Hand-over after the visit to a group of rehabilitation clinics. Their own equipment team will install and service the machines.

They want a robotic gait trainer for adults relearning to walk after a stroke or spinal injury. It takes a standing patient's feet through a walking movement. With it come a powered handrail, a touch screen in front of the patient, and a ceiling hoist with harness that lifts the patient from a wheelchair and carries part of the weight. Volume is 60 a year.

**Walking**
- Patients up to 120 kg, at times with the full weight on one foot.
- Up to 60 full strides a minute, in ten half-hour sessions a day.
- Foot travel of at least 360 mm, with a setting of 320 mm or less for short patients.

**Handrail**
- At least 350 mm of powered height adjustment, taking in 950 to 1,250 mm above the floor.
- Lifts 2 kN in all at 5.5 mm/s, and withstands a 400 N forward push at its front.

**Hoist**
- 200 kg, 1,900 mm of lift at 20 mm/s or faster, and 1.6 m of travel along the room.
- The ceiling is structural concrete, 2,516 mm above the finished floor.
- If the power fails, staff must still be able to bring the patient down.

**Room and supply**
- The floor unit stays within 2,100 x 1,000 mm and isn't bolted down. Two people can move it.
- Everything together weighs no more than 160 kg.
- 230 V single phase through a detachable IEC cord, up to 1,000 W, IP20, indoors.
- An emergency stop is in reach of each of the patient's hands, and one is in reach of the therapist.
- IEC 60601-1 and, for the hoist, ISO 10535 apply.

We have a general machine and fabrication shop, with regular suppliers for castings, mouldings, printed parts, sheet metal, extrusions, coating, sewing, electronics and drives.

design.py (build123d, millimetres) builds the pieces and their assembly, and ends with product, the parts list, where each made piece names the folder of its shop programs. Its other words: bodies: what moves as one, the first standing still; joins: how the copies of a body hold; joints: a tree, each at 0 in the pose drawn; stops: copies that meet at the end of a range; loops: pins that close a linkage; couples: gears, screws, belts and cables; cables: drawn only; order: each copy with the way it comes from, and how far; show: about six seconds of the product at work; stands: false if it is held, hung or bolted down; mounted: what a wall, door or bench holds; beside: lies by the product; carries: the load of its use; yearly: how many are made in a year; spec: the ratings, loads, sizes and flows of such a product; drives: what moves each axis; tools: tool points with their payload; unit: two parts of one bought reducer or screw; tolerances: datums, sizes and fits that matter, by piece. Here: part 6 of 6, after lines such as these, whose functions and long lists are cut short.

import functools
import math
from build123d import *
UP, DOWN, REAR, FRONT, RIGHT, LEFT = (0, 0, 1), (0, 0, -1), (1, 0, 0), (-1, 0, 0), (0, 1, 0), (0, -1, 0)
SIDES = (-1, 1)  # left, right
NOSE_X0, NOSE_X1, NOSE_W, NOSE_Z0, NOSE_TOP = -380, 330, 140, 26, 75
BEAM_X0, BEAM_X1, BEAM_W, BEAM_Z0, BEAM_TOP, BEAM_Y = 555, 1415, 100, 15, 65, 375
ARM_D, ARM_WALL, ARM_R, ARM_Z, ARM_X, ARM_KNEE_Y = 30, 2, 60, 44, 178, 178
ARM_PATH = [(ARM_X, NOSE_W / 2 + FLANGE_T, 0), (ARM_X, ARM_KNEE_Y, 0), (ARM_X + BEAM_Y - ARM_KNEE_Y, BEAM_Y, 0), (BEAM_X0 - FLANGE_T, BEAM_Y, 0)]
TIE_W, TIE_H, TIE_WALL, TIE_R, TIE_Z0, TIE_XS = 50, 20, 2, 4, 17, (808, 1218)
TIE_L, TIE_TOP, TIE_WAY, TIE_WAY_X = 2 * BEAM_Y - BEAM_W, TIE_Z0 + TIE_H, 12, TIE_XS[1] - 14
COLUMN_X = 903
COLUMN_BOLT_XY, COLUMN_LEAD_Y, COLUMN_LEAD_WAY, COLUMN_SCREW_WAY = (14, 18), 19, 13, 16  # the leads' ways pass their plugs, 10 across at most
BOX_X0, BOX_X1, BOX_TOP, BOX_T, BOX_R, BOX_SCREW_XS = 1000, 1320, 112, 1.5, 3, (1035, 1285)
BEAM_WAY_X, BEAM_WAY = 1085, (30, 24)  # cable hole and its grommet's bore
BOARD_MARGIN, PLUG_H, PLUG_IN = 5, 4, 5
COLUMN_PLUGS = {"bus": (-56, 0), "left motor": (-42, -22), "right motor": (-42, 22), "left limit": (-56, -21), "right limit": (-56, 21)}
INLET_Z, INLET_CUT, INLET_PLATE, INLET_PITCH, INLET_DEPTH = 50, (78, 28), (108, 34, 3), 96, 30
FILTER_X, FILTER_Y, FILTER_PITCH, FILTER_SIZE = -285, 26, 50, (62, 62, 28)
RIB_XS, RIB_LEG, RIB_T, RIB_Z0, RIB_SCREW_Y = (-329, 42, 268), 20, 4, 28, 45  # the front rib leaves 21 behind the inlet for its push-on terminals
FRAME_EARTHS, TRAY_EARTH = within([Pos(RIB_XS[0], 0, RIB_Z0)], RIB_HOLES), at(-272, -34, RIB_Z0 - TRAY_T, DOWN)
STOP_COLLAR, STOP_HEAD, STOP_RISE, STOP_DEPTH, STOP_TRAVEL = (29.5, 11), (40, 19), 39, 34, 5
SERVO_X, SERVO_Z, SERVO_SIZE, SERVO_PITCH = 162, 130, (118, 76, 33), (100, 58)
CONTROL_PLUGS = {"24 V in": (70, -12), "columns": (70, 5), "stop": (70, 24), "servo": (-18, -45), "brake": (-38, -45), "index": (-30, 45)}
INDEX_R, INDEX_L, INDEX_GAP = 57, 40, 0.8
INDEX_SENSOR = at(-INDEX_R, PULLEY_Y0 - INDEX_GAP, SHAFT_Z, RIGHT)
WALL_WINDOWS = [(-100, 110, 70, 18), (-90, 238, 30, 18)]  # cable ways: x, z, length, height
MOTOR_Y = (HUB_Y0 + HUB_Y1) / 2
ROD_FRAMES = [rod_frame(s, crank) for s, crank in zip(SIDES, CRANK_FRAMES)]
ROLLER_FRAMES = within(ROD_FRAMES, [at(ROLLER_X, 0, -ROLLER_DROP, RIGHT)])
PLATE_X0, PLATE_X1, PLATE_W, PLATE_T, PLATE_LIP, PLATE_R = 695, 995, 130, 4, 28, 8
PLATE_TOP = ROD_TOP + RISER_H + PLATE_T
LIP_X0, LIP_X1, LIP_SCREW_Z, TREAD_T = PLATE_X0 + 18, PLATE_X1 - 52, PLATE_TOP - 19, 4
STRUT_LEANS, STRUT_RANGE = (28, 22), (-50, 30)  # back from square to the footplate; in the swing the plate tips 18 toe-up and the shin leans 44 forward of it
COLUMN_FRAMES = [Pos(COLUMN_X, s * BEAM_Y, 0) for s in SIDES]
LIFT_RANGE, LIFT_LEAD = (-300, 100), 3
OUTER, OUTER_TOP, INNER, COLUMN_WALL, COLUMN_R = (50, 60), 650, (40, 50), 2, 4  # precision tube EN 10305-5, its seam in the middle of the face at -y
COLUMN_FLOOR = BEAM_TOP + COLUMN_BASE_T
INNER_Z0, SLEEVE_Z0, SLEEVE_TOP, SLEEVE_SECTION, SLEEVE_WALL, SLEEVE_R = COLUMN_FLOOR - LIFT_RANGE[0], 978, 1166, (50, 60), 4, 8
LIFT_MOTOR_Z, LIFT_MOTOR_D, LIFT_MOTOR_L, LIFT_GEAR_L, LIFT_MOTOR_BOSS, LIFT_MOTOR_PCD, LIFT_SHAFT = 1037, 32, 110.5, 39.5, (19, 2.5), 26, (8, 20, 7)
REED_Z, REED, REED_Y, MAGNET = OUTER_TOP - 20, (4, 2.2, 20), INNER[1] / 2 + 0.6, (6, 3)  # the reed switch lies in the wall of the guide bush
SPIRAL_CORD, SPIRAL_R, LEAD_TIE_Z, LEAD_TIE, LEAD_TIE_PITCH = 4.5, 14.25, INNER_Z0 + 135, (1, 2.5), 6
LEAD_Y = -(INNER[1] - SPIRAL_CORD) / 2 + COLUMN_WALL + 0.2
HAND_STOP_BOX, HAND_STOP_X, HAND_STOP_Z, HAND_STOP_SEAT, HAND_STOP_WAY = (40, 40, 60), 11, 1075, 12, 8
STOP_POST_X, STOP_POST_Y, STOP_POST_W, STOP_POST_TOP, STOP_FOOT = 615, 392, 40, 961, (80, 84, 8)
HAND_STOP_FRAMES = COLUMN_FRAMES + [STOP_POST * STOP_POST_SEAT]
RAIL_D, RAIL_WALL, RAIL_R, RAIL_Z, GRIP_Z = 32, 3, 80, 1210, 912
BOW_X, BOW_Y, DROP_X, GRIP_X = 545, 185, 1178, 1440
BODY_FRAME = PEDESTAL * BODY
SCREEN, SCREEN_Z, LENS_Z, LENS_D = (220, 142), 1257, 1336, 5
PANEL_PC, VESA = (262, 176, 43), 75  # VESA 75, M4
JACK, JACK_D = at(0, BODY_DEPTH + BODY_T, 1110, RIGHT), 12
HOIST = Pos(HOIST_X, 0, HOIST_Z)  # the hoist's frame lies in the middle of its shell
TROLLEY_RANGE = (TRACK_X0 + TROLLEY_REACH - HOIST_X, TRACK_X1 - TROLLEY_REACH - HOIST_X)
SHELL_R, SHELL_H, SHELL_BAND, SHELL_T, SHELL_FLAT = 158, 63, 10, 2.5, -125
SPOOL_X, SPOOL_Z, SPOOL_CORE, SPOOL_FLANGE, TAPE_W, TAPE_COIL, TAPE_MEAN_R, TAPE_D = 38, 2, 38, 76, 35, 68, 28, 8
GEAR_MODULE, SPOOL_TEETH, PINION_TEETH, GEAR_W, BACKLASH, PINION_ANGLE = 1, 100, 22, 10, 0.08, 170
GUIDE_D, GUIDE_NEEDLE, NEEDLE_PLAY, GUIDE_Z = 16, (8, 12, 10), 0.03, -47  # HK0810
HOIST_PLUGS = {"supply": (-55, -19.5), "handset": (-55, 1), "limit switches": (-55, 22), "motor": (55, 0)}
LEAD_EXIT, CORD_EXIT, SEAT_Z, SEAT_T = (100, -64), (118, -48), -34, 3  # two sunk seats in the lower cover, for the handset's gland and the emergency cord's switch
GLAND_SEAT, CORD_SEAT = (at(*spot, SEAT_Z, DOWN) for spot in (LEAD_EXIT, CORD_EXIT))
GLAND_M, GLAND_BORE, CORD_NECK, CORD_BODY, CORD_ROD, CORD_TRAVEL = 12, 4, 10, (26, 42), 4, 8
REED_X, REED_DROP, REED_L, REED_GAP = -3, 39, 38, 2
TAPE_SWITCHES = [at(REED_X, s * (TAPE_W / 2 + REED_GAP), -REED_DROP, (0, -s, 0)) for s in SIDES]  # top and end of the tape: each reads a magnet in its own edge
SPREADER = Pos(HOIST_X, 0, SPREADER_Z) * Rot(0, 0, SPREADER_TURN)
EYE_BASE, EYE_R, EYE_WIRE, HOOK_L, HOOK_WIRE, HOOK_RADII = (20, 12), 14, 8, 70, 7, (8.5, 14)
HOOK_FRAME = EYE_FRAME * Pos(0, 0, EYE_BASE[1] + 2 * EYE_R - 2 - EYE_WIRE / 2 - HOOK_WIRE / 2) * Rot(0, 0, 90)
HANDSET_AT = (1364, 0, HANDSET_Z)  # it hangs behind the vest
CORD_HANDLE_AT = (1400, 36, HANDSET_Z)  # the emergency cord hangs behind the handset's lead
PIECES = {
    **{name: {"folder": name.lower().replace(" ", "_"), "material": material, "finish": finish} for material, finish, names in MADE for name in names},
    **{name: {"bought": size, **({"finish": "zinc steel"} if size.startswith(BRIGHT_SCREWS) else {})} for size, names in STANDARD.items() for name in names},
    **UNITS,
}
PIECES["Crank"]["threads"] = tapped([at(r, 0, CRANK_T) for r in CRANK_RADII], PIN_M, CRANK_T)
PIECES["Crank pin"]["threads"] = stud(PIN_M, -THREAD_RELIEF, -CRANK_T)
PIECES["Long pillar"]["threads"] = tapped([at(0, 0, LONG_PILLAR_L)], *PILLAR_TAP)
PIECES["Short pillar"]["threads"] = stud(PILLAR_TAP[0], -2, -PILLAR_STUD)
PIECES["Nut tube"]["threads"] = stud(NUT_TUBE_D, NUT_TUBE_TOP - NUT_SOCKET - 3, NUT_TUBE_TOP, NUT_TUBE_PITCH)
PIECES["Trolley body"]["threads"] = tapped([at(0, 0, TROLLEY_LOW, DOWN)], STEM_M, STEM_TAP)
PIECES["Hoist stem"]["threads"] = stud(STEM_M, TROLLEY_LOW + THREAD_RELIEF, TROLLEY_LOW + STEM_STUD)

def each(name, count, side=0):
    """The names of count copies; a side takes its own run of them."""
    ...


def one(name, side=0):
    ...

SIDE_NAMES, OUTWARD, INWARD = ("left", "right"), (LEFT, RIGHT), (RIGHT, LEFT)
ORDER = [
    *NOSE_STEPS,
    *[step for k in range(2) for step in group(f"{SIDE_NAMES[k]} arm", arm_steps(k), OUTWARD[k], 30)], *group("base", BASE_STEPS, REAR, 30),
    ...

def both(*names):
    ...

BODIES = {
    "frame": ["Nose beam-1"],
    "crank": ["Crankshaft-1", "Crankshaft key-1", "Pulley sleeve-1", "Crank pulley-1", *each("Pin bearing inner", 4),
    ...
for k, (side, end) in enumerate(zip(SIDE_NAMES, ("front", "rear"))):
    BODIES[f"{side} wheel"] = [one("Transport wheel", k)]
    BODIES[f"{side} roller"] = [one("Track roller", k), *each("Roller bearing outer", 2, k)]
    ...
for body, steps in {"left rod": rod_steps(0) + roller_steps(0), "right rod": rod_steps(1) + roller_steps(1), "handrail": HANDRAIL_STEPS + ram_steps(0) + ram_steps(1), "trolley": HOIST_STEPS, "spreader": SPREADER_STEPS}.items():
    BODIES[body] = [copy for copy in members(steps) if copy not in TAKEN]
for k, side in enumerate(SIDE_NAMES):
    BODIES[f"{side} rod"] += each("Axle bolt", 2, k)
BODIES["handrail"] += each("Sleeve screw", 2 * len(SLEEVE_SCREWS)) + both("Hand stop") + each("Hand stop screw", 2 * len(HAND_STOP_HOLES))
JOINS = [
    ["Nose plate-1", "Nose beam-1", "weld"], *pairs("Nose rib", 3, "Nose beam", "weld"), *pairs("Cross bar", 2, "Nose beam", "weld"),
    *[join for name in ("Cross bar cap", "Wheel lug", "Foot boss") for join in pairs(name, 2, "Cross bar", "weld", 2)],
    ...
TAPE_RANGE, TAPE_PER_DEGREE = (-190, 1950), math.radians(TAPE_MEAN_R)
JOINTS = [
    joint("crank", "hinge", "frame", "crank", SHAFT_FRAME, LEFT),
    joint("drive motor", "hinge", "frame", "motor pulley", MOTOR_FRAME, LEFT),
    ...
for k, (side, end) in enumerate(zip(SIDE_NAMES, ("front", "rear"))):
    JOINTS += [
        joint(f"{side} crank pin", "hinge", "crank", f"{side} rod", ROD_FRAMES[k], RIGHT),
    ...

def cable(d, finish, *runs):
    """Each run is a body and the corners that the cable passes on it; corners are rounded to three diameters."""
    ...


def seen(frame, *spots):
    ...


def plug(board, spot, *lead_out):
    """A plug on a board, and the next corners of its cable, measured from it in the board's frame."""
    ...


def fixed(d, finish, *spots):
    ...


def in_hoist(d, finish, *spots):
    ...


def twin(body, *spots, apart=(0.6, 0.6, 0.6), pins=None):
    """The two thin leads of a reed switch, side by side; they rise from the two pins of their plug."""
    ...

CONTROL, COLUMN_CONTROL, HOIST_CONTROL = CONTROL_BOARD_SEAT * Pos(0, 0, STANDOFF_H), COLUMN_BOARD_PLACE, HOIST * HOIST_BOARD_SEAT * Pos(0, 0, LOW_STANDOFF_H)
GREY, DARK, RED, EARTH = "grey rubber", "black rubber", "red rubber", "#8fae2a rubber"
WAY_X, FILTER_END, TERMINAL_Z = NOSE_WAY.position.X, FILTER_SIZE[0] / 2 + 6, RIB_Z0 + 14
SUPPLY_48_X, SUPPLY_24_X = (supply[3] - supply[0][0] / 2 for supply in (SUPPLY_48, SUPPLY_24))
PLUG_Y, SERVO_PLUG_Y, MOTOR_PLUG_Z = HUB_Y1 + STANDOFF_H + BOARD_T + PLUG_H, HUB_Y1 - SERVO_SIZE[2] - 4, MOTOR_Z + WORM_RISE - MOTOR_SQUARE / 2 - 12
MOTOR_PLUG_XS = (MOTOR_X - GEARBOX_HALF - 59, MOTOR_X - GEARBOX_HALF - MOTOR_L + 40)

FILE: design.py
def down_the_nose(name, dx, dy, z):
    """From a plug on the control board's front edge down through the nose's grommet."""
    start = plug(CONTROL, CONTROL_PLUGS[name])[0]
    return [start, (WAY_X + dx, PLUG_Y, start.Z), (WAY_X + dx, PLUG_Y, start.Z - 24), (WAY_X + dx, dy, 92), (WAY_X + dx, dy, z)]


def along_the_arm(s):
    """Beside the supplies, through a frame arm and along the side beam up to its grommet."""
    return ([(WAY_X + 12, s * 56, 64), (ARM_X - 50, s * 56, 64), (ARM_X - 14, s * 54, 63), (ARM_X, s * 54, ARM_Z + 4), (ARM_X, s * 80, ARM_Z)]
            + [(x, s * y, ARM_Z) for x, y in ARM_BENDS] + [(BEAM_WAY_X - 7, s * BEAM_Y, ARM_Z)])


def to_the_servo(name, y, x):
    start = plug(CONTROL, CONTROL_PLUGS[name])[0]
    return [start, (start.X, PLUG_Y, WALL_WINDOWS[0][1]), (start.X, y, WALL_WINDOWS[0][1]), *under_the_gearbox(y, x)]


def under_the_gearbox(y, x):
    return [(-52, y, NOSE_TOP + 7), (x - 22, y, NOSE_TOP + 7), (x, SERVO_PLUG_Y, NOSE_TOP + 9), (x, SERVO_PLUG_Y, SERVO_Z - SERVO_SIZE[1] / 2 + 2)]


def from_the_column_board(name, dx, dy):
    """From a plug on the column board down through the left beam's grommet."""
    start, top = plug(COLUMN_CONTROL, COLUMN_PLUGS[name], (0, 0, 20))
    return [start, top, (BEAM_WAY_X + dx, dy - BEAM_Y, top.Z), (BEAM_WAY_X + dx, dy - BEAM_Y, 46)]


def to_the_column(k, dx, dy):
    """Under the left beam, or across the rear tie and under the right one."""
    y, z = SIDES[k] * BEAM_Y + dy, TIE_Z0 + TIE_H / 2
    across = [(TIE_WAY_X + dx, -BEAM_Y, z), (TIE_WAY_X + dx, BEAM_Y, z), (BEAM_WAY_X, y, FOOT_PLUG_Z)]
    return (across if k else [(BEAM_WAY_X - 40, y, FOOT_PLUG_Z)]) + [(COLUMN_X, y, FOOT_PLUG_Z)]


def from_the_reed(k):
    return seen(HOIST * TAPE_SWITCHES[k], (0, 0, -REED_L - 10), (0, 0, -REED_L))


ARM_BENDS = [(ARM_X, ARM_KNEE_Y - 12), (ARM_X + 9, ARM_KNEE_Y + 9), (ARM_PATH[2][0] - 9, BEAM_Y - 9), (ARM_PATH[2][0] + 12, BEAM_Y)]
LIFT_PLUG_Z = LIFT_MOTOR_Z + LIFT_MOTOR_L + 2.5
FOOT_PLUG, FOOT_PLUG_Z, REED_LEAD_Y = (10, 45, 105), 36, REED_Y + REED[1] / 2  # a mated pair of round plugs: diameter, from and to behind the column
LEAD_COIL_D, LEAD_COIL_SHARE, CORD_TOP = 9, 0.62, SEAT_Z + SEAT_T + CORD_BODY[1]
LEAD_COIL_TOP = Vector(HANDSET_AT) + (seen(HOIST, (*LEAD_EXIT, -SHELL_H))[0] - Vector(HANDSET_AT)) * LEAD_COIL_SHARE

# Rails and what hangs on them:
#   230 V 5 A  C14 inlet with switch and two fuses > mains filter > both supplies; the earth core has a stud of its own on the frame, and a second stud earths the tray
#   48 V 15 A  drive supply > servo drive > crank motor; the encoder returns to the servo drive
#   24 V 6 A   control supply > control board (fuse): the index sensor, and the coils of two force-guided relays, each through one contact of all four emergency stops
#              (left hand, right hand, post, floor). The relays lie in series and are read back; behind them hang the servo drive's two safe-torque-off inputs, the motor's brake on Q1
#              and, by the bus cable, the column board, whose two bridges feed the lift motors and read their encoders and limit switches
#              each column's spiral cable also carries the four cores of its hand stop, and ends in a round plug under the foot; the reed switch's two-way plug passes every grommet
#   24 V 10 A  two batteries in series > cord switch > hoist board (fuse, current sensor, main relay, two reversing relays) > hoist motor, and its brake through a rectifier
#              the handset's stop, the top switch and the tape end switch each drop the main relay as well as a reversing one; overload or a low battery bars lifting only
#              a pull on the emergency cord breaks the battery's line; a full pull lowers, by a fuse of its own and with no coil, chip or handset
#              a plug-in charger feeds the batteries through the handset's socket
#   12 V 2 A   plug-in adaptor > power jack > touch screen, which talks to the control board by radio
CABLES = [
    fixed(5, GREY, (NOSE_X0 + INLET_DEPTH, 24, 58), (FILTER_X - FILTER_END, 24, 58)),
    fixed(3, EARTH, (NOSE_X0 + INLET_DEPTH, -35, 56), (RIB_XS[0] + 24, -35, 56), *seen(FRAME_EARTHS[0], (0, 0, 20), (0, 0, 2))),
    fixed(3, EARTH, *seen(FRAME_EARTHS[1], (0, 0, 2)), (TRAY_EARTH.position.X - 14, TRAY_EARTH.position.Y, RIB_Z0 + 13), *seen(TRAY_EARTH, (0, 0, -8))),
    fixed(4, GREY, (FILTER_X + FILTER_END, 22, 57), (FILTER_X + FILTER_END + 10, 22, 57), (SUPPLY_48_X - 10, 22, TERMINAL_Z), (SUPPLY_48_X, 22, TERMINAL_Z)),
    fixed(4, GREY, (FILTER_X + FILTER_END, 36, 57), (WAY_X - 8, 36, 57), (WAY_X + 12, 50, 54), (SUPPLY_24_X - 45, 50, 54), (SUPPLY_24_X - 18, 22, 54), (SUPPLY_24_X, 22, TERMINAL_Z + 4)),
    fixed(6, RED, (SUPPLY_48_X, 0, TERMINAL_Z), (WAY_X + 3, 1, TERMINAL_Z), (WAY_X + 3, 1, 100), (WAY_X + 70, 9, 92), *under_the_gearbox(9, SERVO_X + 40)),
    fixed(4, RED, *down_the_nose("24 V in", -7, 0, 40), (WAY_X - 7, -48, 40), (WAY_X + 30, -48, 54), (SUPPLY_24_X - 45, -48, 54), (SUPPLY_24_X - 18, -22, 54), (SUPPLY_24_X, -22, TERMINAL_Z + 4)),
    fixed(5, GREY, *down_the_nose("columns", -1, -6, 56), (WAY_X - 1, -42, 60), *along_the_arm(-1), *from_the_column_board("bus", -7, 0)[2::-1]),
    fixed(4, DARK, *down_the_nose("stop", -1, 6, 60), (WAY_X - 1, 42, 62), *along_the_arm(1), (BEAM_WAY_X - 7, BEAM_Y, BOX_TOP - STOP_DEPTH)),
    fixed(4, GREY, *to_the_servo("servo", 2, SERVO_X + 20)),
    fixed(5, DARK, (MOTOR_PLUG_XS[0], MOTOR_Y, MOTOR_PLUG_Z), (MOTOR_PLUG_XS[0], -5, 100), *under_the_gearbox(-5, SERVO_X + 2)),
    fixed(4, GREY, (MOTOR_PLUG_XS[1], MOTOR_Y, MOTOR_PLUG_Z), (MOTOR_PLUG_XS[1], MOTOR_Y, 120), (-125, -12, 116), (-105, -12, 90), *under_the_gearbox(-12, SERVO_X - 10)),
    fixed(3, DARK, *plug(CONTROL, CONTROL_PLUGS["brake"], (0, -15, 0), (0, -15, -50)), (MOTOR_PLUG_XS[0] - 7, MOTOR_Y + 5, MOTOR_PLUG_Z)),
    fixed(3, DARK, *plug(CONTROL, CONTROL_PLUGS["index"], (0, 23, 0), (0, 23, -68)), *seen(INDEX_SENSOR, (0, 0, -INDEX_L - 20), (0, 0, -INDEX_L))),
    *[cable(SPIRAL_CORD, DARK, ("frame", from_the_column_board(f"{side} motor", 6 * k, -6 + 6 * k) + to_the_column(k, -2, -COLUMN_LEAD_Y) + seen(frame, (0, -COLUMN_LEAD_Y, COLUMN_FLOOR + 10))),
            ("handrail", seen(frame, (0, -SPIRAL_R, LEAD_TIE_Z - 50), (0, LEAD_Y, LEAD_TIE_Z - 20), (0, LEAD_Y, LIFT_PLUG_Z), (0, -9.5, LIFT_PLUG_Z))))
      for k, (side, frame) in enumerate(zip(SIDE_NAMES, COLUMN_FRAMES))],
    *[fixed(FOOT_PLUG[0], DARK, *seen(frame, *[(x, -COLUMN_LEAD_Y, FOOT_PLUG_Z) for x in FOOT_PLUG[1:]])) for frame in COLUMN_FRAMES],  # the mated plugs under the columns
    *[lead for k, (side, frame) in enumerate(zip(SIDE_NAMES, COLUMN_FRAMES)) for lead in twin(
        "frame", *from_the_column_board(f"{side} limit", -2 + 6 * k, 7), *to_the_column(k, 3, COLUMN_LEAD_Y),
        *seen(frame, (0, COLUMN_LEAD_Y, 52), (0, COLUMN_LEAD_Y + 3, BEAM_TOP), (0, REED_LEAD_Y, COLUMN_FLOOR - 1), (0, REED_LEAD_Y, REED_Z - REED[2] / 4)), apart=(0.9, 0, 0.9), pins=(0, 1.25, 0))],  # moulded into the switch
    *[cable(3, DARK, ("handrail", seen(frame, (HAND_STOP_X, INNER[1] / 2 - COLUMN_WALL, HAND_STOP_Z), (HAND_STOP_X + 2, 17, HAND_STOP_Z + 14), (HAND_STOP_X + 2, 17, LIFT_PLUG_Z + 1), (0, -4.5, LIFT_PLUG_Z + 1))))
      for frame in COLUMN_FRAMES],
    fixed(3, DARK, (BEAM_WAY_X + 4, BEAM_Y - 4, BOX_TOP - STOP_DEPTH), (BEAM_WAY_X + 4, BEAM_Y - 4, 50), (COLUMN_X + FOOT_PLUG[2] + 20, BEAM_Y - COLUMN_LEAD_Y, FOOT_PLUG_Z + 4),
          (COLUMN_X + FOOT_PLUG[2], BEAM_Y - COLUMN_LEAD_Y, FOOT_PLUG_Z + 3)),
    fixed(3, DARK, (BEAM_WAY_X + 4, BEAM_Y + 4, BOX_TOP - STOP_DEPTH), (BEAM_WAY_X + 4, BEAM_Y + 4, 48), (TIE_WAY_X, BEAM_Y + 4, TIE_Z0 + 13), (TIE_WAY_X, -BEAM_Y, TIE_Z0 + 13),
          (COLUMN_X + FOOT_PLUG[2] + 40, -BEAM_Y - COLUMN_LEAD_Y, FOOT_PLUG_Z - 4), (COLUMN_X + FOOT_PLUG[2], -BEAM_Y - COLUMN_LEAD_Y, FOOT_PLUG_Z - 3)),
    fixed(3, DARK, (BEAM_WAY_X - 2, BEAM_Y + 7, BOX_TOP - STOP_DEPTH), (BEAM_WAY_X - 2, BEAM_Y + 7, 46), (STOP_POST_X, STOP_POST_Y, 46),
          *seen(HAND_STOP_FRAMES[2], (HAND_STOP_X, (SLEEVE_SECTION[1] - STOP_POST_W) / 2, HAND_STOP_Z), (HAND_STOP_X, INNER[1] / 2 - COLUMN_WALL, HAND_STOP_Z))),  # up the stop post
    fixed(3, DARK, *seen(BODY_FRAME * JACK, (0, 0, -14), (0, 0, -34)), *seen(BODY_FRAME, (0, 12, SCREEN_Z - PANEL_PC[1] / 2))),
    in_hoist(2.5, DARK, *seen(HOIST, (-77, -47, 35), (-77, -55, 40), (-77, -75, 40), (-77, -83, 35))),
    in_hoist(2.5, RED, *seen(HOIST, (77, -47, 35), (CORD_EXIT[0] - 5, -47, 35), (CORD_EXIT[0] - 5, -47, CORD_TOP))),
    in_hoist(2.5, DARK, *seen(HOIST, (77, -83, 35), (100, -72, 33), (CORD_EXIT[0] - 3, -56, 28), (CORD_EXIT[0] - 3, -54, CORD_TOP))),
    in_hoist(6, GREY, *plug(HOIST_CONTROL * Pos(PLUG_IN, 0, 0), HOIST_PLUGS["supply"], (-24 - PLUG_IN, 0, 0)), *seen(HOIST, (-84, -111, 8), (84, -111, 8), (112, -84, 4), (CORD_EXIT[0], CORD_EXIT[1] - CORD_BODY[0] / 2, 2))),
    in_hoist(6, DARK, *plug(HOIST_CONTROL * Pos(-PLUG_IN, 0, 0), HOIST_PLUGS["motor"], (40 + PLUG_IN, 0, 0)), *seen(HOIST, (-20, 100, 14), (30, 100, 20), (40, 82, 6))),
    *twin("trolley", *plug(HOIST_CONTROL * Pos(0, -2.5, 0), HOIST_PLUGS["limit switches"], (-16, 0, 0)), *seen(HOIST, (-96, -74, -35), (-76, -68, -39)), *from_the_reed(0)),
    *twin("trolley", *plug(HOIST_CONTROL * Pos(0, 2.5, 0), HOIST_PLUGS["limit switches"], (-9, 0, 0)), *seen(HOIST, (-100, -64, -37), (-100, 44, -38), (-76, 68, -39)), *from_the_reed(1)),
    cable(4, DARK, ("trolley", plug(HOIST_CONTROL, HOIST_PLUGS["handset"], (-30, 0, 0)) + seen(HOIST, (-88, -110, -4), (94, -110, -4), (*LEAD_EXIT, -4), (*LEAD_EXIT, -SHELL_H))),
          ("handset", [HANDSET_AT])),
    cable(LEAD_COIL_D, DARK, ("trolley", [LEAD_COIL_TOP]), ("handset", [HANDSET_AT])),  # the coiled length of that lead
    cable(2, DARK, ("cord rod", seen(HOIST * CORD_SEAT, (0, 0, 12))), ("cord handle", [CORD_HANDLE_AT])),  # the emergency cord
    cable(TAPE_D, "black fabric", ("trolley", seen(HOIST, (0, 0, SPOOL_Z), (0, 0, GUIDE_Z))), ("hook", seen(SPREADER * HOOK_FRAME, (0, 0, HOOK_L - HOOK_WIRE)))),  # the flat tape's free length
]

PATIENT_KG, HOIST_KG, HANDRAIL_N, GRAVITY = 120, 200, 400, 9.81

product = {
    "name": "Robotic gait trainer with crank-driven footplates and ceiling hoist",
    "yearly": 60,
    "pieces": PIECES,
    "bodies": BODIES,
    "joins": JOINS,
    "joints": JOINTS,
    "loops": [{"between": [f"{side} rod", f"{side} keeper"], "at": list(frame.position), "axis": RIGHT} for side, frame in zip(SIDE_NAMES, ROLLER_FRAMES)],
    "couples": [
        {"follows": "drive motor", "drive": "crank", "between": ["Motor pulley-1", "Crank pulley-1"], "belt": "Drive belt-1"},
        *[{"follows": f"{side} spindle", "drive": "handrail lift", "ratio": 360 / LIFT_LEAD, "between": [one("Lead screw", k), one("Lead screw nut", k)], "unit": True} for k, side in enumerate(SIDE_NAMES)],
        {"follows": "front trolley wheels", "drive": "trolley", "between": ["Trolley wheel-1", "Ceiling rail-1"], "friction": True},
        {"follows": "tape", "drive": "winch", "ratio": TAPE_PER_DEGREE, "drum": "Tape spool-1"},  # at the mean radius of a coil that grows from 21 to 36
        {"follows": "hoist motor", "drive": "winch", "ratio": -SPOOL_TEETH / PINION_TEETH, "between": ["Hoist pinion-1", "Spool gear-1"]},
    ],
    "stops": [
        {"joint": "handrail lift", "at": LIFT_RANGE[0], "between": ["Inner column-1", "Column base-1"]},
        {"joint": "handrail lift", "at": LIFT_RANGE[1], "between": ["Lead screw-1", "Lead screw nut-1"]},
        *[{"joint": "trolley", "at": end, "between": ["Trolley body-1", one("Rubber buffer", k)]} for k, end in enumerate(TROLLEY_RANGE)],
        *[{"joint": f"{side} ankle", "at": limit - STRUT_LEANS[k], "between": [one("Shin strut", k), one("Strut stop pin", k)]} for k, side in enumerate(SIDE_NAMES) for limit in STRUT_RANGE],
    ],
    "drives": [
        {"joint": "crank", "by": ["Gear motor-1", "Gear motor shaft-1"], "rated": 65, "peak": 80, "speed": 360, "brake": True},
        {"joint": "handrail lift", "by": ["Lift motor-1", "Lift motor shaft-1"], "rated": 1500, "peak": 2000, "speed": 5.5},  # one column; the other has the same drive, in step
        {"joint": "winch", "by": ["Hoist motor-1", "Hoist motor shaft-1"], "rated": 78, "peak": 100, "speed": 66, "brake": True},
    ],
    "tools": [{"on": "Eye nut-1", "at": list(SPREADER.position), "payload_kg": HOIST_KG},
              *[{"on": one("Foot tread", k), "at": list(seen(rod, ((PLATE_X0 + PLATE_X1) / 2, 0, PLATE_TOP + TREAD_T))[0]), "payload_kg": PATIENT_KG} for k, rod in enumerate(ROD_FRAMES)]],
    "cables": CABLES,
    "order": ORDER,
    "show": [
        {"move": {"winch": -300, "handrail lift": -100}, "seconds": 1.5},
        {"move": {"winch": 0, "trolley": -120, "handrail lift": 0}, "seconds": 1.5},
        {"move": {"crank": 1080}, "seconds": 4, "steady": True},
    ],
    "carries": [{"on": [one("Foot tread", k)], "newtons": round(PATIENT_KG * GRAVITY)} for k in range(2)] + [{"on": both("Strap loop"), "newtons": round(HOIST_KG * GRAVITY)}],
    "tolerances": {"together": [["Trolley body", "Hoist stem"]]},
    "stands": False,  # only the rail is bolted up; trainer and pedestal stand free on their feet
    "beside": [*both("Pedestal foot"), "Pedestal front foot-1"],  # the whole pedestal, a unit of its own, stands on these beside the trainer
    "mounted": each("Ceiling plate", 3),
    "spec": {"grams": 129000,
             "volts": 230, "watts": 1000, "ip": 20, "loads": [{"on": "Handrail-1", "newtons": HANDRAIL_N, "way": FRONT, "at": [BOW_X, 0, RAIL_Z]}]},
}
